**Kick-off: submerged arc welding tractor**

Our plate and girder customers still guide long flux-covered seams by hand. They need a small self-propelled tractor that runs beside the joint, feeds the wire and pours the flux. We expect to build 300 a year.

**Work**
- Wire of 3 to 5 mm, up to 1250 A. Travel 0.2 to 1.4 m/min, wire feed 0.3 to 2.2 m/min, each held within 5 % as the load changes.
- Runs on portable rail in one-metre lengths that join end to end, with at least 500 mm of travel on a single length.
- The seam lies 200 to 280 mm from the rail's centreline, on either side, and 0 to 100 mm above the surface the rail lies on.
- The operator needs 80 mm of fine adjustment across the seam and in height while welding, and up to 15 degrees of torch lean in any direction.

**Carries and connects to**
- Standard 25 kg coils: 300 mm bore, 380 mm outside, 94 mm wide. Six litres of flux (8 kg).
- Our welding source: 110 V DC and control signals through one 14-pole cable, and two 95 mm² welding cables with M12 lugs. Allow 100 N for dragging them.

**Limits**
- Apart from the torch, everything below 100 mm height stays within a 400 mm strip between the plate clamps.
- Stands on a 3 degree slope in every working position.
- At most 70 kg with one rail length, without wire and flux; two people lift it into place.
- Stays put without power, yet can be rolled back by hand between passes.
- One action at the operator's panel stops both drives and the arc.
- Flux dust, spatter and loose grains are everywhere.

**Cost:** 2,500 euros works cost, including one rail length. Processes and suppliers are open.

The designer's answer:

**Staying upright with a coil out on one side**

The coil decides the layout. With its reel it weighs 28 kg, half as much as the empty tractor, and the torch must reach 280 mm from the rail's centreline on either side. So I want a column on the carriage and a beam that swings 90 degrees each way, with the torch on one end.

The coil could sit on the torch's end or the opposite one. I estimate 10 kg for the head, 3 for its slide, 2.5 for the hopper and 5.5 for the control box, in 80 kg with a coil loaded. With the coil on the head's side, the beam swung square and the box opposite, the centre of gravity moves (28 × 243 + 10 × 249 + 3 × 148 + 2.5 × 307 − 5.5 × 350) / 80 = 107 mm. The cross slide adds 50 × 64 / 80 = 40 mm. That makes 147 mm against a half track of 140, so it falls over. With coil and box both opposite the head, the sum is 63 + 40 = 103 mm, and it stands.

The remaining 37 mm, at a centre of gravity about 350 mm high, allows some 6 degrees of slope. As the masses are estimates, I count on 5. A wider track would help, but the axles already span 340 mm of the 400 mm strip, and I keep 30 mm a side for a rail laid off centre.

The rail is a ladder of 20 mm square tube with a 6 mm round ridge on each bar. Grooved rubber tyres straddle the ridges. This steers the tractor without wheel flanges, and the rubber grips. A fork at one end slides under a stud on the next length.

**Pulling and holding**

Fully loaded, the tractor weighs 88 kg. A 3 degree slope takes 45 N, rolling at 3 % takes 26 N and the cables take 100 N: about 170 N, or 10 N m at wheels of 58 mm radius. I size the drive for 260 N, or 15 N m.

Driving the rear axle alone is cheaper, but fails when the coil is used up and the hopper is full. Then only about 24 % of 63 kg stands on the rear wheels, and at a friction of 0.5 they pull 74 N. With both axles driven it is 309 N. So an 8 mm pitch roller chain joins the axles. At worst it carries the whole torque: 15 / 0.023 = 650 N.

The bought gearmotor turns 3000 rpm through 570:1, and a 36:44 spur pair follows: 4.3 rpm, or 1.57 m/min. At that speed 15 N m is 6.8 W. The motor draws 44 W at 110 V and 0.4 A, so an overall efficiency of 16 % is enough. Its reducer locks itself, which holds the tractor without a brake but also stops anyone from rolling it. So the gear runs free on the rear axle, and a keyed sleeve with 36 face dogs locks it. The dogs drop in within 10 mm of travel. A lever draws the sleeve 2 mm clear of the gear. Past dead centre it would stay out and leave the tractor loose on a slope, so a step in its crank stops it 55 degrees short. There the spring's 70 N still turn it back with 0.34 N m, and the dogs drop in once it is let go.

**Setting the torch**

The column stands on a saddle that runs on two 16 mm rods and is moved by a self-locking screw: 100 mm across. A shutter under the slide plate keeps flux out of the deck's slot. The head has its own screw slide, 100 mm in height.

The beam must also lift for thicker work. It weighs 555 N with a full coil. A third screw would make this easy, but I left it out for its cost. A coil spring round the column carries 660 N at the foot of the lift and 435 N at its top, and the operator makes up the difference, up to 200 N at the top with a full hopper. A slit clamp with a lever locks lift and swing together. The price is that an empty beam, some 245 N lighter, rises when unlocked, so the height is set with the coil on. Unlocked at the foot, it jumps with 660 − 310 = 350 N, enough to crush a hand. A self-locking screw must replace the spring and hold the beam both ways. Where it stands, so that the beam still swings, and how it carries some 630 N of beam, coil and flux are still to be worked out. Neither this screw nor the longer beam that I call for below is in the model yet, and it must not be released without them.

The beam is a 40 mm steel tube with a 28 mm bore. Reel and box load it with about 75 N m at the clamp's edge, which is 16 MPa. The coil hangs 108 mm to one side of the beam, and that 30 N m would roll it in its clamp, so an 8 mm key holds it.

**Feeding live wire**

The pressure spring gives 680 N. Through the arm's 40 and 42 mm levers, the wire is pressed with 650 N on a knurled, hardened 40 mm roll. At a grip of 0.5 that pushes with 325 N and needs 6.5 N m. The 90 W motor gives 0.34 N m at 2500 rpm. Through 22:62 spurs and a 44:1 worm, at 40 % efficiency, that is 17 N m, and I rate the feed at 12. The roll feeds 2.53 m/min. The worm also stops the wire from running back.

All metal that touches the wire is live. The feed roll sits on laminate hubs, the roll bracket on a laminate ring, the nozzle on a laminate insulator and the reel on an acetal hub. Current enters a copper contact tube through a clamp with an M12 bolt for both lugs. The 12 mm tip has a 10 mm hexagon for the spanner. With the 4.3 mm bore, that leaves 72 mm² of copper, or 17 A/mm² at 1250 A. It is a wearing part, and each wire size has its own.

Flux falls through a sieve with 3 mm slots, a gate and a 25 mm hose into the nozzle, where it has 9 mm all round the tip. Disc springs brake the reel: 2 × 300 N × 0.2 × 12.5 mm = 1.5 N m, enough to stop the coil from running on.

**Making 300 a year**

The housing needs bearing pads, bosses and a stepped roof in one stiff piece. A die for a casting 424 mm long might cost 60,000 euros, or 200 euros a piece over the first year, which the cost aim can't carry. I sand cast it in A356 with 6 mm walls and 1 degree of draft, then machine the seats. The walls alone weigh about 3.6 kg; in iron they would be nearly 10, and 6 of the 10 kg that I have in hand would be gone.

Box and hopper are laser-cut and bent sheet, which needs no tools of its own. The beam's clamps, the head slide's plates and blocks and the gearbox are milled aluminium; the axles and the gearbox's shafts are turned C45. Motors, worm wheel, chain, lead screws and bearings are bought, since none is worth making at this number.

**Cables, assembly and service**

Three plugs under the box serve the feed motor, the travel motor and arc sensing. Their threads and pole counts differ, so none fits another's socket. The travel motor's cable is clipped beneath the beam's clamp and on the slide plate, with slack for lift and swing.

Each axle is built up on the bench and goes in from below through 21 mm slots, which tabs on the bottom cover then close. Bearings and wheels follow from outside, then chain, gearmotor and cover. Column, spring and clamp come next, then the beam with the finished head, and last hopper, box and reel. A socket spanner reaches the contact tip through the flux cup.

**Against the brief**

- Wire and current: rolls and guides take 3 to 5 mm. The tip here is bored 4.3 mm for 4 mm wire; those for 3 and 5 mm differ only in their bores of 3.3 and 5.3 mm, and come in the box, but are still to be drawn. The widest bore leaves 65 mm² of copper at the hexagon, or 19 A/mm², but only 16 mm² at the end, which tapers to 7 mm: up to 76 A/mm². Heating at 1250 A is to be tested, and the end made thicker if it softens.
- Speeds: 1.57 and 2.53 m/min, met at the top. The low end and the 5 % are to be tested, as I hold speed from armature voltage and current to save encoders.
- Rail and travel: met, 600 mm on one length, and fork and stud join the next.
- Seam position: reach met, 321 mm on one side and 351 on the other. The tip's height can be set from the surface the rail lies on up to 170 mm, but lifting the beam safely is missed until the screw replaces its spring.
- Fine adjustment: met, 100 mm across and 100 mm in height.
- Lean: missed in part, the rest to be tested. The joints turn 45 degrees, but at 15 degrees of head roll the tip comes down only to 30 mm on one side, which the wire standing out of it must bridge. With the seam at 200 mm, the nozzle also passes close to the front wheel. With the head fully down over the carriage's nose, the front handle stops it at about 10 degrees backward. With its top leaning outward, the torch reaches only 321 − 100 = 221 mm. A beam 100 mm longer at the head cures this, with 40 mm of adjustment left beyond a seam at 280, and clears the handle; the nozzle's gap to the wheel must be laid out with it. With an empty coil and a full hopper it puts the centre of gravity at 130 mm, and 3 degrees take 18 more, so it needs a counterweight, whose mass and place are still to be worked out, and must be checked for tipping. The operator raises the beam before tilting, and turns the hopper two thirds as far so the hose stays in its sleeve.
- Coil: met, on fingers 298 mm across and between flanges 94 mm apart. Flux: met in volume. The hopper leans 17 degrees one way and 6 the other, so a level filling stands 43 mm below the flared rim in the middle. With walls of 177 mm that would be 5.2 litres, and the rest would have to stay heaped. Each 10 mm adds 0.28 litres, so at 212 mm it holds 5.2 + 3.5 × 0.28 = 6.2 litres level. But the funnel's flattest corner falls at only 21 degrees, so some flux stays lying there until it is made steeper.
- Source: met. One 14-pole socket takes supply and signals, the M12 bolt has 12 mm to spare for the two lugs, and the drive's 260 N covers the 100 N of drag.
- Strip: met, 340 mm.
- Slope: not shown yet, as the estimate passes too narrowly. Without cable drag it stands on about 5 degrees with the beam square, the slide toward the reel and a full coil. That is the weakest pose with the present beam; while the coil is full, the slide is better kept toward the head. At 3 degrees (37 − 18) mm × 785 N = 15 N m are left, but 100 N of sideways drag at the lugs, 250 mm above the rail, would make 25. So the cables are anchored to a bar under the rear handle's legs, close to axle height, by two buckled webbing straps from the box, with slack from there to the beam. There the drag makes 6, and 9 are left. That is 11 mm of the 140 mm half track, so the parts must be weighed and this sum redone before release.
- Mass: to be weighed with the changes that I call for. I estimate 60 kg without them, so together they may add 10. Two bent handles serve for lifting: even with all 70 kg on one, 82 mm out, its two 10 mm legs see 287 MPa, and S355 yields at 355.
- Holding and rolling by hand: holding is met with the clutch in, rolling with the lever held out. With the clutch out, nothing but the operator holds it on a slope. Once the lever is let go, the spring re-engages the dogs within 10 mm of travel.
- Stopping: met in the wiring, not yet in the button. The latching button cuts the 110 V supply and, by a second contact, the source's weld signal. It has no stated rating for 3 A at 110 V DC; its maker must confirm one, or it must switch a contactor.
- Dust: sealed wheel and roll bearings, a closed gearbox and the shutter; to be tested. The head slide's screw and rods are bare and need a bellows or wipers.
- Cost: not costed; parts and hours must be priced against the 2,500 euros. Sand casting and the bought drives serve it; the lift screw adds to it.

design.py (build123d, millimetres) builds the pieces and their assembly, and ends with product, the parts list, where each made piece names the folder of its shop programs. Its other words: bodies: what moves as one, the first standing still; joins: how the copies of a body hold; joints: a tree, each at 0 in the pose drawn; stops: copies that meet at the end of a range; couples: gears, screws, belts and cables; followers: pushed along until they touch; springs: their two ends; cables: drawn only; order: each copy with the way it comes from, and how far; show: about six seconds of the product at work; pushed: stays until it is moved on; yearly: how many are made in a year; spec: the ratings, loads, sizes and flows of such a product; drives: what moves each axis; tools: tool points with their payload; tolerances: datums, sizes and fits that matter, by piece. Part 1 of 5:

FILE: design.py
"""Submerged arc welding tractor for 3 to 5 mm wire, 1250 A, on a one-metre rail."""

from math import acos, asin, atan2, cos, degrees, hypot, pi, radians, sin, tan

from build123d import *


X, Y, Z = Vector(1, 0, 0), Vector(0, 1, 0), Vector(0, 0, 1)
SIDES = (-1, 1)
PITCH = {3: 0.5, 4: 0.7, 5: 0.8, 6: 1, 8: 1.25, 10: 1.5, 12: 1.75, 16: 2, 36: 2}
CLEAR = {3: 3.4, 4: 4.5, 5: 5.5, 6: 6.6, 8: 9, 10: 11, 12: 13}
TAP_DRILL = {3: 2.5, 4: 3.3, 5: 4.2, 6: 5, 8: 6.8, 10: 8.5, 12: 10.2, 16: 14}
KEYWAY = {3: 1.4, 5: 2.3, 6: 2.8, 8: 3.3}  # DIN 6885: width, depth in the hub
B6203, B6003, B6000 = (17, 40, 12), (17, 35, 10), (10, 26, 8)  # ISO 15 bearings: bore, outside, width
# Only the ring that turns is pressed; the one that stands slides in, so that a bearing keeps its play
AXLE_SEAT, SHAFT_SEAT, WORM_SEAT = (size[1] for size in (B6203, B6003, B6000))  # H7
SEAT_FIT = 0.006  # what a shaft has over its bearing's bore, k5
WORM_JOURNAL = B6000[0] + 0.012  # m5, as the worm's thrust goes through its bearings; they are C3, so that they keep their play
END_FLOAT = 0.3  # of a shaft between the shoulders of its two seats
SCREW_PLAY = 0.5  # of a lead screw between its bearings, and under each of its knobs
DOWEL_SEAT = {d: round(d - 0.02, 2) for d in (3, 4, 6, 8, 10)}  # reamed under size, so that an m6 pin stays in
LEAD_IN = 0.5  # chamfer at the mouth of a seat

# Rail
RAIL_LENGTH, TRACK, TUBE, TUBE_WALL, RIDGE_D = 1000, 280, 20, 2, 6
MID_TIE_X, TAB_Y, TAB_T, TAB_W = 170, 100, 3, 32
END_TIE_X = (RAIL_LENGTH - TUBE) / 2

# Carriage
WHEEL_D, WHEEL_W, RIM_D, WHEEL_HOLE_D, WHEEL_HOLE_R = 116, 32, 78, 14, 23
AXLE_Z = TUBE + WHEEL_D / 2
FRONT_X, WHEELBASE = -179, 344
REAR_X = FRONT_X + WHEELBASE
AXLES = (FRONT_X, REAR_X)
NOSE_X, STEP_X, TAIL_X, BODY_W = -215, 52, 209, 224
RIM_Z, DECK_Z, ROOF_Z, CORNER_R = 40, 130, 164, 14
WALL, DRAFT, SEAT_Y, PAD_Y, PAD_REACH, PAD_R, END_PAD = 6, 1, 109.5, 94, 27, 6, 12
AXLE_D, AXLE_END_D, AXLE_HALF, HUB_Y, AXLE_SLOT, AXLE_KEY = 20, 15, 170, 111, 21, 6
BEARING_Y = HUB_Y - B6203[2]
WHEEL_KEY_Y, DOG_KEY_Y = 132, -13
COVER_T, COVER_HALF, RIM_HOLE, DATUM_D = 1.5, 108, (19, 102), 8
COVER_SCREWS = [(x + out * RIM_HOLE[0], s * RIM_HOLE[1]) for x, out in zip(AXLES, SIDES) for s in SIDES]
DATUMS = [(x - out * RIM_HOLE[0], -RIM_HOLE[1]) for x, out in zip(AXLES, SIDES)]  # the fixture's two pins stand in them
HOOP_D, HOOP_Y, HOOP_LEG, HOOP_RISE, HOOP_ANGLE, HOOP_R = 10, 54, 55, 48, 48, 15
HOOP_HOLE, HOOP_THREAD, END_SEAT = 10.5, 12, 1.5  # END_SEAT is the depth of the spot faces in the end walls
CABLE_BAR = (34, 48, 5)  # from and to along the rear hoop's legs, and its thickness
TRAVEL_GLAND, GLAND_D, GLAND_SEAT = (78, 108.5, 135), 16, 26  # on the far side wall, under the reel's lowest path

TRAVEL_MODULE, TRAVEL_TEETH, TRAVEL_GEAR_Y, TRAVEL_GEAR_W = 1.5, (36, 44), -93, 14.5
TRAVEL_MOTOR_X, TRAVEL_MOTOR_Z, TRAVEL_MOTOR_Y, TRAVEL_MOTOR_BOLT = 110, 102, -68, 17
HANGER_Z, HANGER_WEB, HANGER_X, HANGER_RIB = 154, 10, (-40, 32), 2  # its end lies against a milled rib, which sets the gears' centres
HANGER_SCREWS = [(TRAVEL_MOTOR_X - 4 + s * 29, y) for s in SIDES for y in (-72, -34)]
CHAIN_PITCH, SPROCKET_TEETH, SPROCKET_D, SPROCKET_W, SPROCKET_L, SPROCKET_Y = 8, 18, 49.2, 2.8, 14, 79  # ISO 606 05B-1
SPROCKET_KEY_Y, SPROCKET_SCREW = SPROCKET_Y + SPROCKET_L / 2, 10
DOG_Y, DOG_H, DOG_MESH, DOG_HEAD, DOG_D, DOG_BORE, SLEEVE_D, SLEEVE_END_Y = -38, 3, 2.5, 9, 52, 42, 40, 10
DOGS, DOG_GAP = 36, 5.8  # a gap's width in degrees. They drop in every 10 mm of travel
GEAR_BORE, GEAR_RECESS = 24, 2
GEAR_PAD = (REAR_X, -1)  # axle and side of the bearing pad that the drive gear runs beside; its face is milled
GEAR_CLIP_Y = TRAVEL_GEAR_Y + GEAR_RECESS - 0.1
LEVER_Z, LEVER_LEAN, LEVER_SWING, LEVER_X = 85, 38, 45, 225
LEVER_ROOT, LEVER_L = 6.1, 70  # its ball passes under the reel at the foot of the lift
CRANK_R, CRANK_ANGLE, CRANK_PIN_D, CRANK_FLAT, CRANK_T, CRANK_STOP_D = 6, 10, 8, 3, 10, 6
CRANK_STOP = Vector(0, -13.5, CRANK_FLAT + CRANK_STOP_D / 2).rotate(Axis.X, -CRANK_ANGLE)  # a pin that the crank's flat rests on
CRANK_STEP = round(CRANK_STOP.rotate(Axis.X, CRANK_ANGLE - LEVER_SWING).Y + CRANK_STOP_D / 2, 2)  # ends the flat, and meets the same pin at full swing
CRANK_PIN_Y = -CRANK_R * sin(radians(CRANK_ANGLE))

# Column slide and column
COLUMN_X, COLUMN_Y, CROSS_TRAVEL, ROD_X, ROD_D = -56, -32, 100, 78, 16
FLANGE_D, FLANGE_T, FLANGE_SCREW_R, FLANGE_SCREW_COUNT = 40, 6, 15, 3
SADDLE_L, NECK_W, NUT_SCREW_X = 50, 60, 16
DECK_SLOT = [v for s in SIDES for v in (COLUMN_X + s * (NECK_W / 2 + 7), s * (CROSS_TRAVEL + SADDLE_L) / 2)]  # its ends stop the saddle
NECK_SCREWS = [(a * 18, b * 16) for a in SIDES for b in SIDES]
SHUTTER_T, SHUTTER_W, SHUTTER_PIN_X, SHUTTER_TRAVEL = 1.2, 104, 44, CROSS_TRAVEL / 2
WAY_Z = DECK_Z + 1  # a faced pad, on which the shutter slides
SHUTTER_Y = COLUMN_Y + SHUTTER_TRAVEL / 2  # where the saddle has left it
PLATE_Z, PLATE_T = WAY_Z + 2, 10
PLATE_CLIP, CLAMP_CLIP, CLIP_REACH, TRAVEL_CABLE_D = (54, 64), (0, 73), 11, 7  # the screws of the two clips that lead the travel motor's cable
FOOT_Z, FOOT_D, FOOT_T, FOOT_BOLT_R, SOCKET_D, SOCKET_Z = PLATE_Z + PLATE_T, 120, 10, 50, 62, 206
COLUMN_D, COLUMN_TOP, SEAT_T, CAP_T = 45, 529, 8, 4
COLUMN_BOTTOM, SPIGOT_D, COLUMN_STEP_D, LIFT_DOWN = 161, 40, 48, 30

# Beam: u runs along it toward the reel, v across it toward the operator
SWING, BEAM_V, BEAM_Z, BEAM_D, BEAM_BORE, BEAM_FRONT, BEAM_REAR = 8, 56, 455, 40, 28, -112, 275
CLAMP_R, CLAMP_TOP, CLAMP_BOTTOM = 33, 30, -59
COLUMN_LEVER, EAR = (-48, -42), 13
BEAM_SCREW_V, BEAM_SCREW_U, BEAM_KEY = 103, 17, (56, 8, 7)  # the key's length, width and height
BEAM_GROUND = BEAM_D - 0.05
SPRING_TOP = BEAM_Z + CLAMP_BOTTOM - SEAT_T
POST_U, POST_D, POST_TIP_Z, POST_TOP, POST_EYES = -65, 14, 833, 912, (865, 881, 897)
POST_SOCKET, POST_SCREW, POST_SPIGOT_D, POST_SPIGOT_L = 48, 36, 12, 22

# Head slide: heights from the beam's axis
SLIDE_U, SLIDE_W, SLIDE_TOP, SLIDE_BOTTOM, END_T, SLIDE_BACK, BACK_T = -148, 84, 90, -124, 14, 16, 12
SLIDE_ROD_D, SLIDE_ROD_V, BLOCK_H, BLOCK_Z, BLOCK_FRONT = 12, 28, 86, 7, -18
END_SCREW_V, BLOCK_SCREW, MOUNT_SCREW, SWIVEL_SCREW_R = 15, 15, 28, 35
DISC_D, DISC_T, DISC_PIN_U = 56, 8, -92
ROLL_RANGE, ROLL_STOP_R, ROLL_STOP_D, ROLL_SLOT = 45, 20, 8, (8.2, 4.5)  # the slot's width and depth

# Feed gearbox: sizes from the feed shaft. 2500 rpm through 62:22 and 44:1 feed 2.5 m/min
FEED_U, GEAR_FRONT, GEAR_REAR, GEAR_W, GEAR_BOTTOM, GEAR_TOP, LID_T = -249, -75, 45, 80, -42, 80, 10
MOTOR_U, MOTOR_D, MOTOR_BOLT = 6, 82, 21
BRUSH_Z, BRUSH_D, GROMMET_Z, GROMMET_D, GROMMET_ANGLE = 127, 16, 123, 13, -24  # on the motor's cap
WORM_U, WORM_MODULE, WHEEL_TEETH, WORM_HELIX, FEED_TEETH = -36, 1.25, 44, 4.25, (22, 62)
WORM_LEAD = round(pi * WORM_MODULE / cos(radians(WORM_HELIX)), 3)
WORM_LOW, WORM_HIGH, SPUR_Z, WHEEL_ROOM = -25, 52, 60, 62
COVER_SCREW_R, RING_SCREW_R, RING_D = 35.5, 26.5, 70
LID_SCREWS = [(u, s * 33) for u in (-68, 39) for s in SIDES]
LID_DOWELS = [(-10, s * 34) for s in SIDES]

# Roll bracket and torch: sizes from the feed shaft
WIRE_D, WIRE_V, FEED_ROLL_D, ROLL_D, DRIVE_PIN_R = 4, 75, 40, 42, 16
ROLL_HUB_H, DRIVE_PIN_L, ROLL_PIN_SEAT = 11.5, 18, 9.97
WIRE_U = -(FEED_ROLL_D + WIRE_D) / 2
BRACKET_V, BRACKET_T, ARM_T, ARM_ROLL, ARM_TAIL, ARM_STOP = 47, 12, 24, (8, 42), (-40, 8), -28
LOWER_PIVOT, UPPER_PIVOT, FIXED_ROLL, STOP_PIN = (-52, -42), (-52, 90), (0, 88), (-76, 67.5)
SCREW_POST_D, SCREW_POSTS = 16, [(LOWER_PIVOT[0] + ARM_TAIL[0], 0), (UPPER_PIVOT[0] + ARM_STOP, 104)]  # for the tension rod and the straightener's screw
HOLDER_Z, INLET_Z, HOLDER_H, HOLDER_SCREW, TILT_LEVER_U = -72, 112, 24, 13, 58
TORCH_D, CONTACT_TOP, LUG_H = 22, -168, 33
CONTACT_BOTTOM, TIP_D, TIP_L = -274, 12, 81  # the tube ends above the branch, and the flux has 9 all round the tip
TIP_HEX, TIP_FLATS, NOZZLE_PITCH, NOZZLE_THREAD = 10, (9 - TIP_L, 19 - TIP_L), 1.5, 14
LUG_BOLTS = ((-19, 8), (28, 12))  # place along the beam and thread
NOZZLE_TOP, NOZZLE_L, NOZZLE_D, NOZZLE_SEAT, BRANCH_Z, BRANCH_ANGLE, BRANCH_L = -231, 105, 40, 34, 14, 35, 88
POINTER_Z, POINTER_H, POINTER_REACH, POINTER_ANGLE, POINTER_L, POINTER_BUSH_D = -143, 22, 35, 74, 265, 26

# Hopper: sizes from the root of its rod, on the inside of the sheet
HOPPER_POST_U, HOPPER_POST_Z, HOPPER_LEAN, HOPPER_TILT, HOPPER_ROD = -58, 180, 17, 6, 82
HOPPER_L, HOPPER_W, HOPPER_H, HOPPER_REAR, HOPPER_TOP, HOPPER_T = 195, 145, 212, 73, 111, 1.2
FLARE, FUNNEL_H, THROAT, THROAT_SET, HOPPER_BOLT = 26, 70, 24, 31, 16
HOPPER_PLATE_T, ROD_FLANGE_T, HOPPER_ROD_D, HOPPER_KNOB, POST_EAR = 3, 8, 20, (-19, 16), 28
HOPPER_RANGE, HOPPER_STOP, HOPPER_NOTCH_W = 30, (5, 8), 6  # the stop screw's thread and length
SPOUT_L, SPOUT_BORE, GATE_Z, GATE_LEVER, SIEVE_DROP, HOSE_D, CUFF_D = 52, 20, -16, 24.5, 42, 25, 27
SPOUT_FLAT, GATE_WASHER_T, GATE_STACK, GATE_PIN_R, GATE_PIN_D, GATE_OPEN = 14, 1, 2.25, 9, 3, 90

# Reel
REEL_U, REEL_V, REEL_Z, REEL_D, REEL_TURN = 243, -52, 401, 400, 25
COIL_W, COIL_SEAT, COIL_D, DISH, REEL_T, REEL_BORE, REEL_SCREW_R = 94, 300, 380, 32, 2, 40, 29
BEAD_SPAN, BEAD_R, BEAD_H = (56, 118), 12, 3
REEL_THREAD, COIL_SEAT_T, FINGER_W, FINGER_END = 36, 3, 28, 30
REEL_BRACKET_U, REEL_BRACKET_T, REEL_BRACKET_TOP, REEL_BRACKET_V = 235, 60, 37, -48
BRAKE_DISCS, BRAKE_STACK, BRAKE_WASHER_T, SPINDLE_FLAT, SPINDLE_AF = 5, 7.2, 3, 8, 27
REEL_CLAMP_SCREWS, ARM_SCREWS = [(s * 18, -37) for s in SIDES], [(s * 20, -6) for s in SIDES]

# Control box: sizes from the middle of its top rear edge
BOX_U, BOX_V, BOX_Z, BOX_LEAN = 350, 54, 549, 26
BOX_W, BOX_H, BOX_D, VISOR, PANEL_Y, HOOD_T, HOOD_R, BOX_T = 264, 274, 153, 180, 142, 1.2, 15, 1.5
HOOD_SIDE_SCREWS, HOOD_TOP_SCREWS = ((18, -56), (18, -233), (128, -146), (128, -255)), [(s * 81, 18) for s in SIDES]
FLOOR_SCREWS = [(s * 60, 129) for s in SIDES]
BOX_ARM_T, BOX_ARM_BOLTS = 5, [(x, -86) for x in (-60, 5, 65)]
DOUBLER_T, BACK_EARTH, PANEL_EARTH, HOOD_EARTH = 3, (-20, -245), (105, -150), (70, -215)
SOCKETS, POWER_SWITCH, FUSE, BOX_GLAND = [(x, 30) for x in (35, 67, 99)], (92, -232), (58, -229), (40, -185)
CONNECTORS = ((16, 3, 1), (20, 4, 1), (12, 2, 0.75))  # thread, poles and pitch for travel, feed and arc sense: no plug fits another's socket
PLUG_L, ELBOW_L, ELBOW_TURN = (44, 50, 48), 22, 40
INLET_U, INLET_T, INLET_AT, INLET_BOLTS = 385, 3, (140, 285), [(16, z) for z in (-232, -254)]
DRIVE_BOARD, DRIVE_BOARD_AT, DISPLAY_BOARD, DISPLAY_Z, BOARD_EDGE, BOARD_T = (140, 100), (-52, -156), (210, 56), -60, 5, 1.6
PLUGS = {"J1": (-62, 4), "J2": (-38, 41), "J3": (2, 41), "J4": (36, 41), "J5": (7, -42), "J6": (40, -42), "J7": (62, 16)}  # on the drive board
DISPLAY_PLUG = (-93, 0)
DISPLAY_X, DIAL_Z = (-60, 0, 60), -125
TOGGLES, BUTTONS, STOP_BUTTON = [(x, -200) for x in (85, 45, 5)], [(-40, -180), (-40, -225)], (-90, -205)


def on(at, along=Z, x=None):
    """A place whose z axis points along."""
    return Location(Plane(origin=at, x_dir=x or (Y if abs(along.X) > 0.9 else X), z_dir=along))


def polar(r, count, start=0):
    return [(r * cos(radians(start + k * 360 / count)), r * sin(radians(start + k * 360 / count))) for k in range(count)]


def corners_of(a, b):
    return [(i * a, j * b) for i in SIDES for j in SIDES]


def outline(corners, plane=Plane.XY):
    """A polygon through (x, y) or (x, y, corner radius)."""
    with BuildSketch(plane) as sketch:
        Polygon(*[c[:2] for c in corners], align=None)
        for x, y, radius in [c for c in corners if len(c) == 3]:
            fillet(sketch.vertices().sort_by_distance((x, y, 0))[0], radius)
    return sketch.sketch


def profile(*corners):
    """The half section of a turned piece through (radius, z) or (radius, z, chamfer)."""
    points = []
    for before, here, after in zip(corners[-1:] + corners[:-1], corners, corners[1:] + corners[:1]):
        at = Vector(*here[:2])
        ends = [at + (Vector(*other[:2]) - at).normalized() * here[2] for other in (before, after)] if len(here) == 3 else [at]
        points += [(end.X, end.Y) for end in ends]
    return outline(points, Plane.XZ)


def sleeve(bore, outer, z0, z1, edge=0.5):
    """The half section of a ring or, without a bore, a rod, with chamfered edges."""
    rim = (edge,) if edge else ()
    lead = rim if bore else ()
    return profile((bore / 2, z0, *lead), (outer / 2, z0, *rim), (outer / 2, z1, *rim), (bore / 2, z1, *lead))


def disc(d, at=(0, 0), plane=Plane.XY):
    with BuildSketch(plane) as sketch, Locations(at):
        Circle(d / 2)
    return sketch.sketch


def slab(x0, x1, y0, y1, radius=0, plane=Plane.XY):
    return outline([(x, y, radius) if radius else (x, y) for x, y in ((x0, y0), (x1, y0), (x1, y1), (x0, y1))], plane)


def hexagon(across, z=0):
    return outline(polar(across / 3**0.5, 6), Plane.XY.offset(z))


def hole(at, along, d, depth):
    add(Solid.make_cylinder(d / 2, depth, Plane(origin=at, z_dir=along)), mode=Mode.SUBTRACT)


def bored(at, along, d, depth, both=False, lead=LEAD_IN):
    """A seat with a lead-in at its mouth, or at both ends."""
    hole(at, along, d, depth)
    for mouth, way in [(Vector(at), along), (Vector(at) + along * depth, -along)][:1 + both]:
        add(Solid.make_cone(d / 2 + lead, d / 2, lead, Plane(origin=mouth, z_dir=way)), mode=Mode.SUBTRACT)


def drilled(at, along, d, depth):
    """A blind hole that ends in the drill's point."""
    point = depth + d / 2 / tan(radians(59))
    add(on(at, along) * Solid.revolve(profile((0, 0), (d / 2, 0), (d / 2, depth), (0, point)).face(), 360, Axis.Z), mode=Mode.SUBTRACT)


def tapped(at, along, d, depth):
    hole(at, along, d, depth)
    drilled(at, along, TAP_DRILL[d], depth + 2 * PITCH[d])


def sunk(at, along, d, depth):
    """A clearance hole, countersunk for ISO 10642."""
    hole(at, along, CLEAR[d], depth)
    add(Solid.make_cone(1.12 * d, 0, 1.12 * d, Plane(origin=at, z_dir=along)), mode=Mode.SUBTRACT)


def keyway(bore, width=5):
    """The DIN 6885 keyway of a hub, on +x."""
    return slab(0, bore / 2 + KEYWAY[width], -width / 2, width / 2)


def seat_depth(width):
    """DIN 6885, in the shaft."""
    return {3: 1.8, 5: 3, 6: 3.5, 8: 4}[width]


def keyseat(shaft, z, length, width=5):
    """The DIN 6885 keyseat of a shaft, on +x; it is cut outward."""
    with BuildSketch(Plane.YZ.offset(shaft / 2 - seat_depth(width))) as sketch, Locations((0, z)):
        SlotOverall(length, width, rotation=90)
    return sketch.sketch


def teeth(module, count, z=0, turn=0, helix=0, backlash=0.1):
    """Involute teeth of 20 degrees, the first on +x."""
    pitch = module * count / 2 / cos(radians(helix))
    base, tip, root = pitch * cos(radians(20)), pitch + module, pitch - 1.25 * module
    involute = lambda r: tan(acos(min(base / r, 1))) - acos(min(base / r, 1))
    half = lambda r: pi / 2 / count - backlash / 2 / pitch + involute(pitch) - involute(r)
    edges = []
    for k in range(count):
        at = lambda r, side, k=k: (r * cos(a := radians(turn) + 2 * pi * k / count + side * half(r)), r * sin(a), z)
        edges += [Edge.make_three_point_arc(at(root, -1), at(pitch, -1), at(tip, -1)), Edge.make_line(at(tip, -1), at(tip, 1)),
                  Edge.make_three_point_arc(at(tip, 1), at(pitch, 1), at(root, 1)), Edge.make_line(at(root, 1), at(root, -1, k + 1))]
    return Face(Wire(edges))


def lobes(d, count, z):
    with BuildSketch(Plane.XY.offset(z)) as sketch:
        Circle(d / 2)
        with PolarLocations(d / 2 + 0.7 * d / count, count):
            Circle(1.1 * d / count, mode=Mode.SUBTRACT)
    return sketch.sketch


def k_factor(t, r):
    return 0.38 if r <= t else 0.43 if r <= 3 * t else 0.5


def allowance(t, r, angle):
    return radians(abs(angle)) * (r + k_factor(t, r) * t)


def setback(r, angle):
    return r * tan(radians(abs(angle) / 2))


def folded(blank, t, bends, base=(0, 0)):
    """A blank bent along lines (from, to, angle, inner radius), outermost first. Each flange lies left of its line."""
    sheet = Solid.extrude(blank.face(), Z * t)
    for start, end, angle, r in bends:
        line, zone = Vector(end) - Vector(start), allowance(t, r, angle)
        frame = Plane(origin=start, x_dir=line, z_dir=Z)
        gap = frame * Pos(-0.01, -zone / 2, -0.01) * Solid.make_box(line.length + 0.02, zone, t + 0.02)
        body, flange = sorted(sheet.cut(gap).solids(), key=lambda s: not s.is_inside((*base, t / 2)))
        hinge = Axis(frame.from_local_coords((0, -zone / 2, t + r if angle > 0 else -r)), line * angle)
        edge = Face(Wire.make_polygon([frame.from_local_coords((x, -zone / 2, z)) for x, z in ((0, 0), (line.length, 0), (line.length, t), (0, t))]))
        sheet = body.fuse(Solid.revolve(edge, abs(angle), hinge), flange.translate(frame.y_dir * -zone).rotate(hinge, abs(angle))).solid()
    return sheet


def pierced(corners, holes):
    """A flat blank with round holes (x, y, d)."""
    face = outline(corners)
    with BuildSketch() as sketch:
        add(face)
        for x, y, d in holes:
            with Locations((x, y)):
                Circle(d / 2, mode=Mode.SUBTRACT)
    return sketch.sketch


# ---------------------------------------------------------------- rail

def rail_tube(length, mitred):
    """Square tube along x; a mitred one is short on its +y side."""
    with BuildPart() as part:
        extrude(slab(-TUBE / 2, TUBE / 2, -TUBE / 2, TUBE / 2, 2.5, Plane.YZ), length / 2, both=True)
        inner = TUBE / 2 - TUBE_WALL
        extrude(slab(-inner, inner, -inner, inner, 0.5, Plane.YZ), length / 2, both=True, mode=Mode.SUBTRACT)
        for s in SIDES if mitred else ():
            extrude(outline([(s * length / 2, -TUBE / 2), (s * length / 2, TUBE), (s * (length / 2 - 1.5 * TUBE), TUBE)]), TUBE, both=True, mode=Mode.SUBTRACT)
    return part.part


def make_rail_bar():
    return rail_tube(RAIL_LENGTH, True)


def make_front_tie():
    return rail_tube(TRACK + TUBE, True)


def make_rear_tie():
    tube = make_front_tie()
    with BuildPart() as part:
        add(tube)
        hole((0, 0, TUBE / 2), -Z, 8, TUBE / 2)
    return part.part


def make_mid_tie():
    return rail_tube(TRACK - TUBE, False)


def make_rail_ridge():
    with BuildPart() as part:
        extrude(disc(RIDGE_D, plane=Plane.YZ), RAIL_LENGTH / 2 - 5, both=True)
    return part.part


def make_rail_fork():
    """Slides under the stud of the next rail."""
    with BuildPart() as part:
        extrude(slab(-60, 6, -TAB_W / 2, TAB_W / 2, 3), TAB_T)
        extrude(slab(-70, -TUBE + 5.5, -5.5, 5.5, 5), TAB_T, mode=Mode.SUBTRACT)
    return part.part


def make_rail_tab():
    with BuildPart() as part:
        extrude(slab(-48, 6, -TAB_W / 2, TAB_W / 2, 3), TAB_T)
    return part.part


def make_rail_stud():
    with BuildPart() as part:
        revolve(profile((0, -6), (3.95, -6, 0.5), (3.95, 0), (5, 0), (5, TAB_T + 1), (8, TAB_T + 1, 0.5), (8, 11, 1.5), (0, 11)), Axis.Z)
    return part.part


# ---------------------------------------------------------------- carriage

def housing_skin(inset=0, low=0):
    """The stepped outside of the housing, or with inset the room within its walls; z = 0 at the rim."""
    lean, deck, roof = tan(radians(DRAFT)), DECK_Z - RIM_Z - inset, ROOF_Z - RIM_Z - inset
    edge = inset + low * lean
    with BuildPart() as part:
        extrude(slab(NOSE_X + edge, TAIL_X - edge, edge - BODY_W / 2, BODY_W / 2 - edge, CORNER_R - edge, Plane.XY.offset(low)), roof - low, taper=DRAFT)
        step = outline([(NOSE_X - 9, deck), (STEP_X + inset - 1, deck, 3 + inset / 2), (STEP_X + inset + 1, roof + 9), (NOSE_X - 9, roof + 9)], Plane.XZ)
        extrude(step, BODY_W, both=True, mode=Mode.SUBTRACT)
        fillet([e for e in part.edges() if e.bounding_box().min.Z > deck - 0.1 and (e.center().Z > roof - 0.1 or e.length < 150 or abs(e.center().X - STEP_X) > 20)], 3 if inset else 5)
    return part.part


def housing_room(stock=0, low=0):
    """What the core leaves free: the room, less the pads for bearings, rods, hoops and motor."""
    room = housing_skin(WALL, low)
    with BuildPart() as part:
        add(room)
        base = Plane.XY.offset(low)
        for s in SIDES:
            for x in AXLES:
                extrude(slab(x - PAD_REACH, x + PAD_REACH, s * PAD_Y, s * BODY_W, PAD_R, base), AXLE_Z - RIM_Z + PAD_REACH - low, mode=Mode.SUBTRACT)
            extrude(slab(COLUMN_X - ROD_X - 30, COLUMN_X + ROD_X + 20, s * (SEAT_Y - 9), s * BODY_W, 3, base), AXLE_Z - RIM_Z + 24 - low, mode=Mode.SUBTRACT)
        for x0, x1 in ((NOSE_X - 20, NOSE_X + END_PAD + stock), (TAIL_X - END_PAD - stock, TAIL_X + 20)):
            extrude(slab(x0, x1, -HOOP_Y - 16, HOOP_Y + 16, stock, base), LEVER_Z - RIM_Z + 16 - low, mode=Mode.SUBTRACT)
        extrude(slab(TRAVEL_MOTOR_X + HANGER_X[0] - 2, TRAVEL_MOTOR_X + HANGER_X[1] + 8, -81, -25, 4, Plane.XY.offset(HANGER_Z - HANGER_RIB - RIM_Z)), 12, mode=Mode.SUBTRACT)
    return part.part


def shutter_way(stock=0):
    with BuildPart() as part:
        extrude(slab(COLUMN_X - SHUTTER_W / 2 - 2, COLUMN_X + SHUTTER_W / 2 + 2, -104, 104, 6, Plane.XY.offset(DECK_Z - RIM_Z)), WAY_Z - DECK_Z + stock, taper=3 * stock)
    return part.part


FLANGE_SCREWS = polar(FLANGE_SCREW_R, FLANGE_SCREW_COUNT, 60)  # x is up


def make_housing():
    """Each axle is built up outside, and goes in from below through two slots behind the wheels."""
    skin, room, way, axle, lever = housing_skin(), housing_room(), shutter_way(), AXLE_Z - RIM_Z, LEVER_Z - RIM_Z
    shoulder, gland = BEARING_Y - END_FLOAT / 2, Vector(TRAVEL_GLAND) - Z * RIM_Z
    with BuildPart() as part:
        add([skin, way])
        add(room, mode=Mode.SUBTRACT)
        x0, y0, x1, y1 = DECK_SLOT
        extrude(slab(x0, x1, y0, y1, 6, Plane.XY.offset(WAY_Z - RIM_Z)), -WALL - 2, mode=Mode.SUBTRACT)
        extrude(slab(TRAVEL_MOTOR_X + HANGER_X[0] - 4, TRAVEL_MOTOR_X + HANGER_X[1], -85, -20, plane=Plane.XY.offset(HANGER_Z - RIM_Z)), -HANGER_RIB, mode=Mode.SUBTRACT)
        for x in AXLES:
            extrude(slab(x - AXLE_SLOT / 2, x + AXLE_SLOT / 2, -BODY_W, BODY_W), axle, mode=Mode.SUBTRACT)
        for s in SIDES:
            hole((COLUMN_X + s * SHUTTER_PIN_X, 0, WAY_Z - RIM_Z), -Z, 3, WALL + 2)
            for x in AXLES:
                bored((x, s * BODY_W / 2, axle), Y * -s, AXLE_SEAT, BODY_W / 2 - shoulder, lead=1.5)
                hole((x, s * shoulder, axle), Y * -s, 34, 6)
            for x, d in ((COLUMN_X - ROD_X, ROD_D), (COLUMN_X, 20), (COLUMN_X + ROD_X, ROD_D)):
                hole((x, s * SEAT_Y, axle), Y * s, FLANGE_D + 2, 5)
                bored((x, s * SEAT_Y, axle), Y * -s, d, 10)
                for dz, dx in FLANGE_SCREWS:
                    hole((x + dx, s * SEAT_Y, axle + dz), Y * -s, 4, 10)
            for x, out in ((NOSE_X, -X), (TAIL_X, X)):
                hole(Vector(x, s * HOOP_Y, axle), -out, HOOP_HOLE, END_PAD + 1)
                hole(Vector(x, s * HOOP_Y, axle) - out * END_SEAT, out, 22, 3)
        hole((TAIL_X - END_SEAT, 0, lever), X, 38, 3)
        bored((TAIL_X - END_SEAT, 0, lever), -X, 20, END_PAD)
        hole(CRANK_STOP + (TAIL_X, 0, lever), -X, DOWEL_SEAT[CRANK_STOP_D], END_PAD + 1)
        for x, y in COVER_SCREWS:
            tapped((x, y, 0), Z, 5, 11)
        for x, y in DATUMS:
            hole((x, y, 0), Z, DATUM_D, 10)
        for x, y in HANGER_SCREWS:
            hole((x, y, ROOF_Z - RIM_Z), -Z, CLEAR[6], 12)
        hole(gland, Y, GLAND_SEAT, 4)
        hole(gland, -Y, GLAND_D, WALL)
    return part.part


def bottom_cover_blank():
    """Its four tabs shut the axles' slots."""
    t, half, w = COVER_T, COVER_HALF, AXLE_SLOT / 2 - 1
    line = half + 0.5 + allowance(t, t, 90) / 2
    tip = line + allowance(t, t, 90) / 2 + AXLE_Z - AXLE_SEAT / 2 - 0.5 - RIM_Z - t
    side = [(NOSE_X + 1, half, 10), *[p for x in AXLES for p in ((x - w, half), (x - w, tip, 2), (x + w, tip, 2), (x + w, half))], (TAIL_X - 1, half, 10)]
    bends = [((x - s * w, s * line), (x + s * w, s * line), 90, t) for s in SIDES for x in AXLES]
    return pierced([(x, -y, *r) for x, y, *r in side] + side[::-1], [(x, y, CLEAR[5]) for x, y in COVER_SCREWS]), t, bends, (0, 0)


def make_bottom_cover():
    return sheet_part(*bottom_cover_blank())


AXLE_KEYS = ((AXLE_END_D, -WHEEL_KEY_Y, 25, 5), (AXLE_D, DOG_KEY_Y, 32, AXLE_KEY), (AXLE_D, SPROCKET_KEY_Y, SPROCKET_L, AXLE_KEY), (AXLE_END_D, WHEEL_KEY_Y, 25, 5))
AXLE_BODY, AXLE_JOURNAL, JOURNAL_Y = AXLE_D - 0.04, B6203[0] + SEAT_FIT, HUB_Y - 0.5
CIRCLIPS = {10: (9.6, 1), 20: (19, 1.2)}  # DIN 471: the groove's diameter, the ring's thickness
GEAR_GROOVE_Y = round(GEAR_CLIP_Y - CIRCLIPS[AXLE_D][1] - 0.1, 1)


def make_axle():
    """Each wheel nut clamps hub and inner ring on a shoulder."""
    seat, end, journal, body = AXLE_HALF - 20, AXLE_END_D / 2 - 0.01, AXLE_JOURNAL / 2, AXLE_BODY / 2
    half = [(0, AXLE_HALF), (6, AXLE_HALF, 1.2), (6, seat + 4), (4.7, seat + 4), (4.7, seat), (end, seat, 0.5), (end, JOURNAL_Y), (journal, JOURNAL_Y, 0.4), (journal, BEARING_Y), (body, BEARING_Y, 0.2)]
    with BuildPart() as part:
        revolve(profile(*half, *[(r, -z, *c) for r, z, *c in half[::-1]]), Axis.Z)
        revolve(sleeve(CIRCLIPS[AXLE_D][0], AXLE_D, GEAR_GROOVE_Y, GEAR_CLIP_Y, 0), Axis.Z, mode=Mode.SUBTRACT)
        for keyed in AXLE_KEYS:
            extrude(keyseat(*keyed), 5, mode=Mode.SUBTRACT)
    return part.part


TREAD_Z = (TRACK - WHEEL_W) / 2 - HUB_Y
WHEEL_FACE = TREAD_Z + WHEEL_W - 5


def make_wheel():
    bore, rim, out = AXLE_END_D / 2, RIM_D / 2, TREAD_Z + WHEEL_W
    with BuildPart() as part:
        revolve(profile((bore, 0, 0.5), (12, 0, 0.5), (12, TREAD_Z), (rim, TREAD_Z, 1), (rim, out, 1), (rim - 4, out), (rim - 7, WHEEL_FACE), (bore, WHEEL_FACE, 0.5)), Axis.Z)
        for x, y in polar(WHEEL_HOLE_R, 6, 30):
            hole((x, y, TREAD_Z), Z, WHEEL_HOLE_D, WHEEL_W)
        extrude(keyway(AXLE_END_D), out, mode=Mode.SUBTRACT)
    return part.part


def make_tyre():
    """Its groove straddles the rail's ridge."""
    r, w = WHEEL_D / 2, WHEEL_W / 2
    with BuildPart() as part:
        revolve(profile((RIM_D / 2, -w), (r, -w, 2), (r, -4.6), (r - 7, -2.4), (r - 7, 2.4), (r, 4.6), (r, w, 2), (RIM_D / 2, w)), Axis.Z)
    return part.part


def dog_gaps(z, start):
    """The gaps between face dogs; their flanks are radial, so that they bear over their whole length."""
    half = tan(radians(DOG_GAP / 2))
    gap = outline([(r, s * r * half) for r, s in ((DOG_BORE / 2 - 1, -1), (DOG_D / 2 + 1, -1), (DOG_D / 2 + 1, 1), (DOG_BORE / 2 - 1, 1))])
    with BuildSketch(Plane.XY.offset(z)) as sketch, PolarLocations(0, DOGS, start):
        add(gap)
    return sketch.sketch


GEAR_L = DOG_Y + DOG_MESH - TRAVEL_GEAR_Y
GEAR_GAPS, SLEEVE_GAPS = 0, 180 / DOGS  # where the first gap stands


def make_drive_gear():
    """Runs free on its bush between a circlip and the motor's hanger."""
    top, hub, head, bore, floor = GEAR_L, SLEEVE_D / 2, DOG_D / 2, GEAR_BORE / 2, GEAR_L - DOG_H - 0.5
    with BuildPart() as part:
        extrude(teeth(TRAVEL_MODULE, TRAVEL_TEETH[1]), TRAVEL_GEAR_W)
        revolve(profile((0, 1), (hub, 1), (hub, top - DOG_HEAD), (head, top - DOG_HEAD), (head, top), (DOG_BORE / 2, top), (DOG_BORE / 2, floor), (0, floor)), Axis.Z)
        hole((0, 0, 0), Z, 34, GEAR_RECESS)
        bored((0, 0, GEAR_RECESS), Z, 2 * bore, top)
        extrude(dog_gaps(top, GEAR_GAPS), -DOG_H, mode=Mode.SUBTRACT)
    return part.part


def make_gear_bush():
    """Pressed in, its bore closes by 0.035 and leaves 0.055 on the axle."""
    with BuildPart() as part:
        revolve(sleeve(AXLE_D + 0.05, GEAR_BORE + 0.04, 0, 48, 0.4), Axis.Z)
    return part.part


def make_drive_pinion():
    with BuildPart() as part:
        extrude(teeth(TRAVEL_MODULE, TRAVEL_TEETH[0]), 14)
        revolve(sleeve(0, 24, 1, 24), Axis.Z)
        hole((0, 0, 0), Z, 12, 24)
        hole((-12, 0, 19), X, 4, 24)
    return part.part


def make_dog_sleeve():
    """Slides on its key; the crank pin runs in the groove."""
    r, head, bore, top, floor = SLEEVE_D / 2, DOG_D / 2, AXLE_D / 2, SLEEVE_END_Y - DOG_Y, DOG_H + 0.5
    flank = round(CRANK_PIN_Y + CRANK_PIN_D / 2 - DOG_Y, 2)
    with BuildPart() as part:
        revolve(profile((bore, floor, 0.5), (DOG_BORE / 2, floor), (DOG_BORE / 2, 0), (head, 0), (head, DOG_HEAD), (15, DOG_HEAD), (15, flank), (r, flank), (r, top, 0.5), (bore, top, 0.5)), Axis.Z)
        extrude(dog_gaps(0, SLEEVE_GAPS), DOG_H, mode=Mode.SUBTRACT)
        extrude(slab(0, bore + KEYWAY[AXLE_KEY], -AXLE_KEY / 2 - 0.05, AXLE_KEY / 2 + 0.05), top, mode=Mode.SUBTRACT)
    return part.part


def coil_spring(wire, outer, length):
    with BuildPart() as part:
        revolve(sleeve(outer - 2 * wire, outer, 0, length, 0), Axis.Z)
    return part.part


# Wire, outside diameter, active coils, free length, fitted length; as fitted they press with 60, 570 and 680 N
# The column spring gives 660 N at the foot of the lift and 435 N at its top; the beam weighs 555 N with a full coil
SPRINGS = {"Clutch spring": (2.2, 28, 7, 100, SPROCKET_Y - SLEEVE_END_Y), "Column spring": (5, 61, 12, 362, SPRING_TOP - SOCKET_Z - SEAT_T),
           "Pressure spring": (3.5, 18, 5, 41, 34)}


def make_clutch_spring():
    return coil_spring(*SPRINGS["Clutch spring"][:2], SPRINGS["Clutch spring"][4])


def make_motor_hanger():
    """Hangs the gearmotor under the roof; the origin is on the motor's face."""
    top = HANGER_Z - TRAVEL_MOTOR_Z
    with BuildPart() as part:
        extrude(outline([(-HANGER_WEB, -30), (0, -30), (0, top - 12, 7.5), (42, top - 12), (42, top), (-HANGER_WEB, top)], Plane.YZ.offset(HANGER_X[0])), HANGER_X[1] - HANGER_X[0])
        bored((0, 0, 0), -Y, 24, HANGER_WEB)
        for x, z in corners_of(TRAVEL_MOTOR_BOLT, TRAVEL_MOTOR_BOLT):
            sunk((x, -HANGER_WEB, z), Y, 5, HANGER_WEB)
        for x, y in HANGER_SCREWS:
            at = (x - TRAVEL_MOTOR_X, y - TRAVEL_MOTOR_Y, top)
            tapped(at, -Z, 6, 12) if y < TRAVEL_MOTOR_Y else hole(at, -Z, 6, 12)
    return part.part


def make_clutch_bush():
    with BuildPart() as part:
        revolve(profile((6, END_SEAT - END_PAD - 1, 0.5), (10.02, END_SEAT - END_PAD - 1, 0.5), (10.02, 0), (18, 0), (18, 5.5, 0.5), (6, 5.5, 0.5)), Axis.Z)
    return part.part


CRANK_X = TAIL_X - END_PAD - 1.1


def make_clutch_crank():
    """Its pin draws the sleeve 2 clear of the gear. Its step stops it 55 degrees short of dead centre, so that the spring turns it back."""
    with BuildPart() as part:
        revolve(profile((0, -CRANK_T), (15, -CRANK_T, 0.5), (15, 0), (5.97, 0), (5.97, 39, 0.5), (0, 39)), Axis.Z)
        extrude(slab(-16, -CRANK_FLAT, -16, CRANK_STEP, plane=Plane.XY.offset(-CRANK_T)), CRANK_T + 0.5, mode=Mode.SUBTRACT)
        drilled((CRANK_R, 0, -CRANK_T), Z, DOWEL_SEAT[CRANK_PIN_D], 7)
        hole(Vector(0, -7, LEVER_X - CRANK_X).rotate(Axis.Z, CRANK_ANGLE - LEVER_LEAN), Y.rotate(Axis.Z, CRANK_ANGLE - LEVER_LEAN), 4, 14)
    return part.part


def make_lever_hub():
    with BuildPart() as part:
        revolve(profile((6, -11.9, 0.5), (15, -11.9, 0.5), (15, 11, 2), (6, 11, 0.5)), Axis.Z)
        hole((0, -15, 0), Y, 4, 30)
        hole((15, 0, 0), -X, 8, 15)
    return part.part


def make_clutch_lever():
    with BuildPart() as part:
        revolve(sleeve(0, 8, 0, LEVER_L, 0.8), Axis.Z)
    return part.part


def hoop_path():
    """Two legs along x from the spot face, then up to the grip."""
    knee, top = Vector(HOOP_LEG, 0, 0), Vector(HOOP_LEG + HOOP_RISE * cos(radians(HOOP_ANGLE)), 0, HOOP_RISE * sin(radians(HOOP_ANGLE)))
    side = [Vector(END_SEAT - END_PAD - 8, 0, 0), knee, top]
    return [p - Y * HOOP_Y for p in side] + [p + Y * HOOP_Y for p in side[::-1]]


def make_hoop():
    points = hoop_path()
    with BuildPart() as part:
        ends, edges = points[0], []
        for before, here, after in zip(points, points[1:], points[2:]):
            come, go = (here - before).normalized(), (after - here).normalized()
            back = setback(HOOP_R, come.get_angle(go))
            edges += [Edge.make_line(ends, here - come * back), Edge.make_tangent_arc(here - come * back, come, ends := here + go * back)]
        sweep(disc(HOOP_D, plane=Plane(origin=points[0], z_dir=X)), Wire([*edges, Edge.make_line(ends, points[-1])]))
    return part.part


def make_cable_bar():
    """Welded under the rear hoop's legs, which keep the welding cables' straps on it."""
    start, end, t = CABLE_BAR
    half = HOOP_Y + HOOP_D / 2
    with BuildPart() as part:
        extrude(slab(start, end, -half, half, 2), t)
    return part.part


def make_hoop_collar():
    """Welded on, so that the leg is plain rod where it is bent most."""
    with BuildPart() as part:
        revolve(sleeve(HOOP_D + 0.1, 20, 0, 5), Axis.Z)
    return part.part


# ---------------------------------------------------------------- column slide and column

def make_guide_rod():
    with BuildPart() as part:
        revolve(sleeve(0, ROD_D - 0.04, -SEAT_Y, SEAT_Y, 0.8), Axis.Z)
        for s in SIDES:
            tapped((0, 0, s * SEAT_Y), Z * -s, 6, 12)
    return part.part


def make_rod_cap():
    with BuildPart() as part:
        revolve(profile((CLEAR[6] / 2, 0), (FLANGE_D / 2, 0, 0.5), (FLANGE_D / 2, FLANGE_T, 1), (CLEAR[6] / 2, FLANGE_T)), Axis.Z)
        for x, y in FLANGE_SCREWS:
            hole((x, y, 0), Z, CLEAR[4], FLANGE_T)
    return part.part


def make_screw_bush():
    with BuildPart() as part:
        revolve(profile((6.05, -10.5, 0.5), (9.97, -10.5, 0.5), (9.97, 0), (FLANGE_D / 2, 0, 0.5), (FLANGE_D / 2, FLANGE_T, 1), (10.5, FLANGE_T), (10.5, 16, 0.5), (6.05, 16, 0.5)), Axis.Z)
        for x, y in FLANGE_SCREWS:
            hole((x, y, 0), Z, CLEAR[4], FLANGE_T)
    return part.part


def make_saddle():
    end, top, half = ROD_X + 16, PLATE_Z - AXLE_Z, SADDLE_L / 2
    side = [(end, -18, 8), (end, 18, 8), (NECK_W / 2, 18, 8), (NECK_W / 2, top)]
    with BuildPart() as part:
        extrude(outline(side + [(-x, *rest) for x, *rest in side[::-1]], Plane.XZ), half, both=True)
        for x, d in ((-ROD_X, 20), (0, 22), (ROD_X, 20)):
            bored((x, -half, 0), Y, d, SADDLE_L, both=True)
        for s in SIDES:
            tapped((s * NUT_SCREW_X, -half, 0), Y, 5, 12)
        for x, y in NECK_SCREWS:
            tapped((x, y, top), -Z, 8, 18)
    return part.part


def make_slot_shutter():
    """The saddle's neck drags it along under the slide plate, so that the deck's slot stays shut to fingers and flux."""
    window = (SADDLE_L + SHUTTER_TRAVEL) / 2
    with BuildPart() as part:
        with BuildSketch():
            RectangleRounded(SHUTTER_W, CROSS_TRAVEL + 2 * window + 4, 6)
            Rectangle(NECK_W + 2, 2 * window, mode=Mode.SUBTRACT)
            with GridLocations(2 * SHUTTER_PIN_X, 0, 2, 1):
                SlotOverall(SHUTTER_TRAVEL + 4, 3.6, rotation=90, mode=Mode.SUBTRACT)
        extrude(amount=SHUTTER_T)
    return part.part


def make_slide_plate():
    with BuildPart() as part:
        extrude(slab(-75, 75, -84, 84, 10), PLATE_T)
        for x, y in NECK_SCREWS:
            sunk((x, y, PLATE_T), -Z, 8, PLATE_T)
        for x, y in polar(FOOT_BOLT_R, 4, 45):
            hole((x, y, 0), Z, 8, PLATE_T)
        hole((*PLATE_CLIP, 0), Z, 4, PLATE_T)
    return part.part


def make_column_foot():
    top, recess = SOCKET_Z - FOOT_Z, COLUMN_BOTTOM - FOOT_Z - 1
    with BuildPart() as part:
        revolve(profile((25, 0, 0.5), (FOOT_D / 2, 0, 0.5), (FOOT_D / 2, FOOT_T, 2), (SOCKET_D / 2, FOOT_T, 3), (SOCKET_D / 2, top, 1), (SPIGOT_D / 2, top, 1), (SPIGOT_D / 2, recess), (25, recess)), Axis.Z)
        for x, y in polar(FOOT_BOLT_R, 4, 45):
            hole((x, y, 0), Z, CLEAR[8], FOOT_T)
    return part.part


def make_column():
    socket, step, top = SOCKET_Z - COLUMN_BOTTOM, SPRING_TOP - LIFT_DOWN - COLUMN_BOTTOM, COLUMN_TOP - COLUMN_BOTTOM
    spigot, shaft = SPIGOT_D / 2 + 0.02, COLUMN_D / 2 - 0.03
    with BuildPart() as part:
        revolve(profile((0, 0), (spigot, 0, 1), (spigot, socket), (COLUMN_STEP_D / 2, socket), (COLUMN_STEP_D / 2, step), (shaft, step), (shaft, top, 1), (0, top)), Axis.Z)
        tapped((0, 0, 0), Z, 12, 25)
        tapped((0, 0, top), -Z, 12, 25)
    return part.part


def make_column_washer():
    """Holds the column in its foot, and stops the lift at the top."""
    with BuildPart() as part:
        extrude(disc(COLUMN_STEP_D), CAP_T)
        hole((0, 0, 0), Z, CLEAR[12], CAP_T)
    return part.part


def spring_seat(bore):
    with BuildPart() as part:
        revolve(sleeve(bore + 0.3, SOCKET_D, 0, SEAT_T, 0.4), Axis.Z)
    return part.part


def make_lower_seat():
    return spring_seat(COLUMN_STEP_D)


def make_upper_seat():
    return spring_seat(COLUMN_D)


def make_column_spring():
    return coil_spring(*SPRINGS["Column spring"][:2], SPRINGS["Column spring"][4])


# ---------------------------------------------------------------- beam

def make_cross_clamp():
    """Slit round the column and round the beam, whose key takes the weight of reel and hopper; the origin is on the column, level with the beam."""
    r, (lever_u, lever_z) = CLAMP_R, COLUMN_LEVER
    with BuildPart() as part:
        with BuildSketch(Plane.XY.offset(CLAMP_BOTTOM)):
            Circle(r)
            with Locations((0, r / 2)):
                Rectangle(2 * r, r)
            with Locations((lever_u / 2 - 5.5, 0)):
                Rectangle(11 - lever_u, 2 * EAR)
        extrude(amount=CLAMP_TOP - CLAMP_BOTTOM)
        fillet([e for e in part.edges().filter_by(Axis.Z) if abs(abs(e.center().Y) - EAR) < 0.1 and e.center().X > lever_u], 7.5)
        end = BEAM_SCREW_V + 12
        side = [(r, CLAMP_TOP), (BEAM_V + CLAMP_TOP, CLAMP_TOP, 9), (BEAM_V + CLAMP_TOP, EAR, 7.5), (end, EAR, 2)]
        extrude(outline(side + [(v, -z, *c) for v, z, *c in side[::-1]], Plane.YZ), r, both=True)
        bored((0, 0, CLAMP_TOP), -Z, COLUMN_D, CLAMP_TOP - CLAMP_BOTTOM, both=True)
        bored((-r, BEAM_V, 0), X, BEAM_D, 2 * r, both=True)
        extrude(slab(-r, r, BEAM_V - BEAM_KEY[1] / 2 - 0.02, BEAM_V + BEAM_KEY[1] / 2 + 0.02), BEAM_D / 2 + KEYWAY[BEAM_KEY[1]], mode=Mode.SUBTRACT)
        extrude(slab(lever_u - 12, 0, -1, 1, plane=Plane.XY.offset(CLAMP_TOP)), -100, mode=Mode.SUBTRACT)
        extrude(slab(-r, r, BEAM_V, end), 1, both=True, mode=Mode.SUBTRACT)
        hole((lever_u, 0, lever_z), Y, CLEAR[10], EAR)
        hole((lever_u, 0, lever_z), -Y, 10, EAR)
        for s in SIDES:
            hole((s * BEAM_SCREW_U, BEAM_SCREW_V, 0), Z, CLEAR[8], EAR)
            hole((s * BEAM_SCREW_U, BEAM_SCREW_V, 0), -Z, 8, EAR)
        tapped((*CLAMP_CLIP, -CLAMP_TOP), Z, 4, 8)
    return part.part


def make_beam():
    """x is up."""
    r, length = BEAM_GROUND / 2, BEAM_REAR - BEAM_FRONT
    with BuildPart() as part:
        revolve(profile((15, 0, 0.5), (r, 0, 0.5), (r, length, 1), (BEAM_BORE / 2, length), (BEAM_BORE / 2, 34), (15, 34)), Axis.Z)
        hole((0, -BEAM_D / 2, DISC_PIN_U - BEAM_FRONT), Y, 8, BEAM_D)
        extrude(keyseat(BEAM_D, -BEAM_FRONT, *BEAM_KEY[:2]), 5, mode=Mode.SUBTRACT)
    return part.part


ROLL_SLOT_HALF = ROLL_RANGE - degrees((ROLL_SLOT[0] - ROLL_STOP_D) / 2 / ROLL_STOP_R)


def make_swivel_disc():
    """The ends of its slot stop the head's roll."""
    with BuildPart() as part:
        revolve(profile((0, -DISC_T), (DISC_D / 2 - 0.03, -DISC_T, 0.5), (DISC_D / 2 - 0.03, 0, 0.5), (14.99, 0), (14.99, 32, 1), (0, 32)), Axis.Z)
        hole((-15, 0, DISC_PIN_U - BEAM_FRONT), X, 8, 30)
        with BuildSketch(Plane.XY.offset(-DISC_T)):
            SlotArc(Edge.make_circle(ROLL_STOP_R, start_angle=270 - ROLL_SLOT_HALF, end_angle=270 + ROLL_SLOT_HALF), ROLL_SLOT[0])
        extrude(amount=ROLL_SLOT[1], mode=Mode.SUBTRACT)
    return part.part

def make_pressure_plate():
    """Stands 0.5 off the slide, so that its two screws squeeze the swivel disc."""
    r = SLIDE_W / 2
    with BuildPart() as part:
        revolve(profile((DISC_D / 2, 0.5, 0.5), (r, 0.5, 0.5), (r, 16, 1), (BEAM_D / 2 + 0.3, 16, 0.5), (BEAM_D / 2 + 0.3, DISC_T), (DISC_D / 2, DISC_T)), Axis.Z)
        for s in SIDES:
            hole((s * SWIVEL_SCREW_R, 0, 0), Z, CLEAR[6], 16)
    return part.part


def make_post_collar():
    """The post stands in its socket on +x; one set screw holds the post, one the collar."""
    side = [(-30, 30, 29), (21, 30, 10), (26, 17, 7.5), (POST_SOCKET, 17, 3)]
    with BuildPart() as part:
        extrude(outline(side + [(x, -y, r) for x, y, r in side[::-1]]), 12, both=True)
        bored((0, 0, -12), Z, BEAM_D, 24, both=True)
        bored((POST_SOCKET, 0, 0), -X, POST_D, POST_SOCKET)
        hole((0, 0, 0), -X, 8, 30)
        hole((POST_SCREW, 0, 0), -Y, 6, 17)
    return part.part


POST_L = POST_TIP_Z - BEAM_Z - BEAM_D / 2


def make_guide_post():
    """Its spigot is knurled for the plastic tip."""
    r, spigot, top = POST_D / 2 - 0.02, POST_SPIGOT_D / 2 + 0.04, POST_L + POST_SPIGOT_L - 1
    with BuildPart() as part:
        revolve(profile((0, 0), (r, 0, 0.8), (r, POST_L), (spigot, POST_L), (spigot, top, 1), (0, top)), Axis.Z)
    return part.part


def make_guide_tip():
    with BuildPart() as part:
        revolve(sleeve(0, 25, 0, POST_TOP - POST_TIP_Z, 1), Axis.Z)
        hole((0, 0, 0), Z, POST_SPIGOT_D, POST_SPIGOT_L)
        for z in POST_EYES:
            hole((-13, 0, z - POST_TIP_Z), X, 8, 26)
    return part.part


# ---------------------------------------------------------------- head slide

END_Z = (SLIDE_BOTTOM + END_T, SLIDE_TOP - END_T)
END_SCREWS = [(s * END_SCREW_V, z) for s in SIDES for z in (SLIDE_BOTTOM + END_T / 2, SLIDE_TOP - END_T / 2)]


def make_slide_back():
    """Lies in its own xy plane: x across the beam, y up."""
    with BuildPart() as part:
        extrude(slab(-SLIDE_W / 2, SLIDE_W / 2, SLIDE_BOTTOM - 2, SLIDE_TOP + 2, 2), BACK_T)
        for x, y in END_SCREWS:
            sunk((x, y, BACK_T), -Z, 6, BACK_T)
        for s in SIDES:
            hole((s * SWIVEL_SCREW_R, 0, 0), Z, 6, BACK_T)
        bored((0, -ROLL_STOP_R, BACK_T), -Z, DOWEL_SEAT[ROLL_STOP_D], BACK_T)
    return part.part


def make_slide_end():
    with BuildPart() as part:
        extrude(outline([(-SLIDE_BACK, -SLIDE_W / 2, 3), (SLIDE_BACK, -SLIDE_W / 2), (SLIDE_BACK, SLIDE_W / 2), (-SLIDE_BACK, SLIDE_W / 2, 3)]), END_T)
        bored((0, 0, 0), Z, 8, END_T, lead=0.3)
        for s in SIDES:
            bored((0, s * SLIDE_ROD_V, 0), Z, SLIDE_ROD_D, 8)
            tapped((SLIDE_BACK, s * END_SCREW_V, END_T / 2), -X, 6, 15)
    return part.part
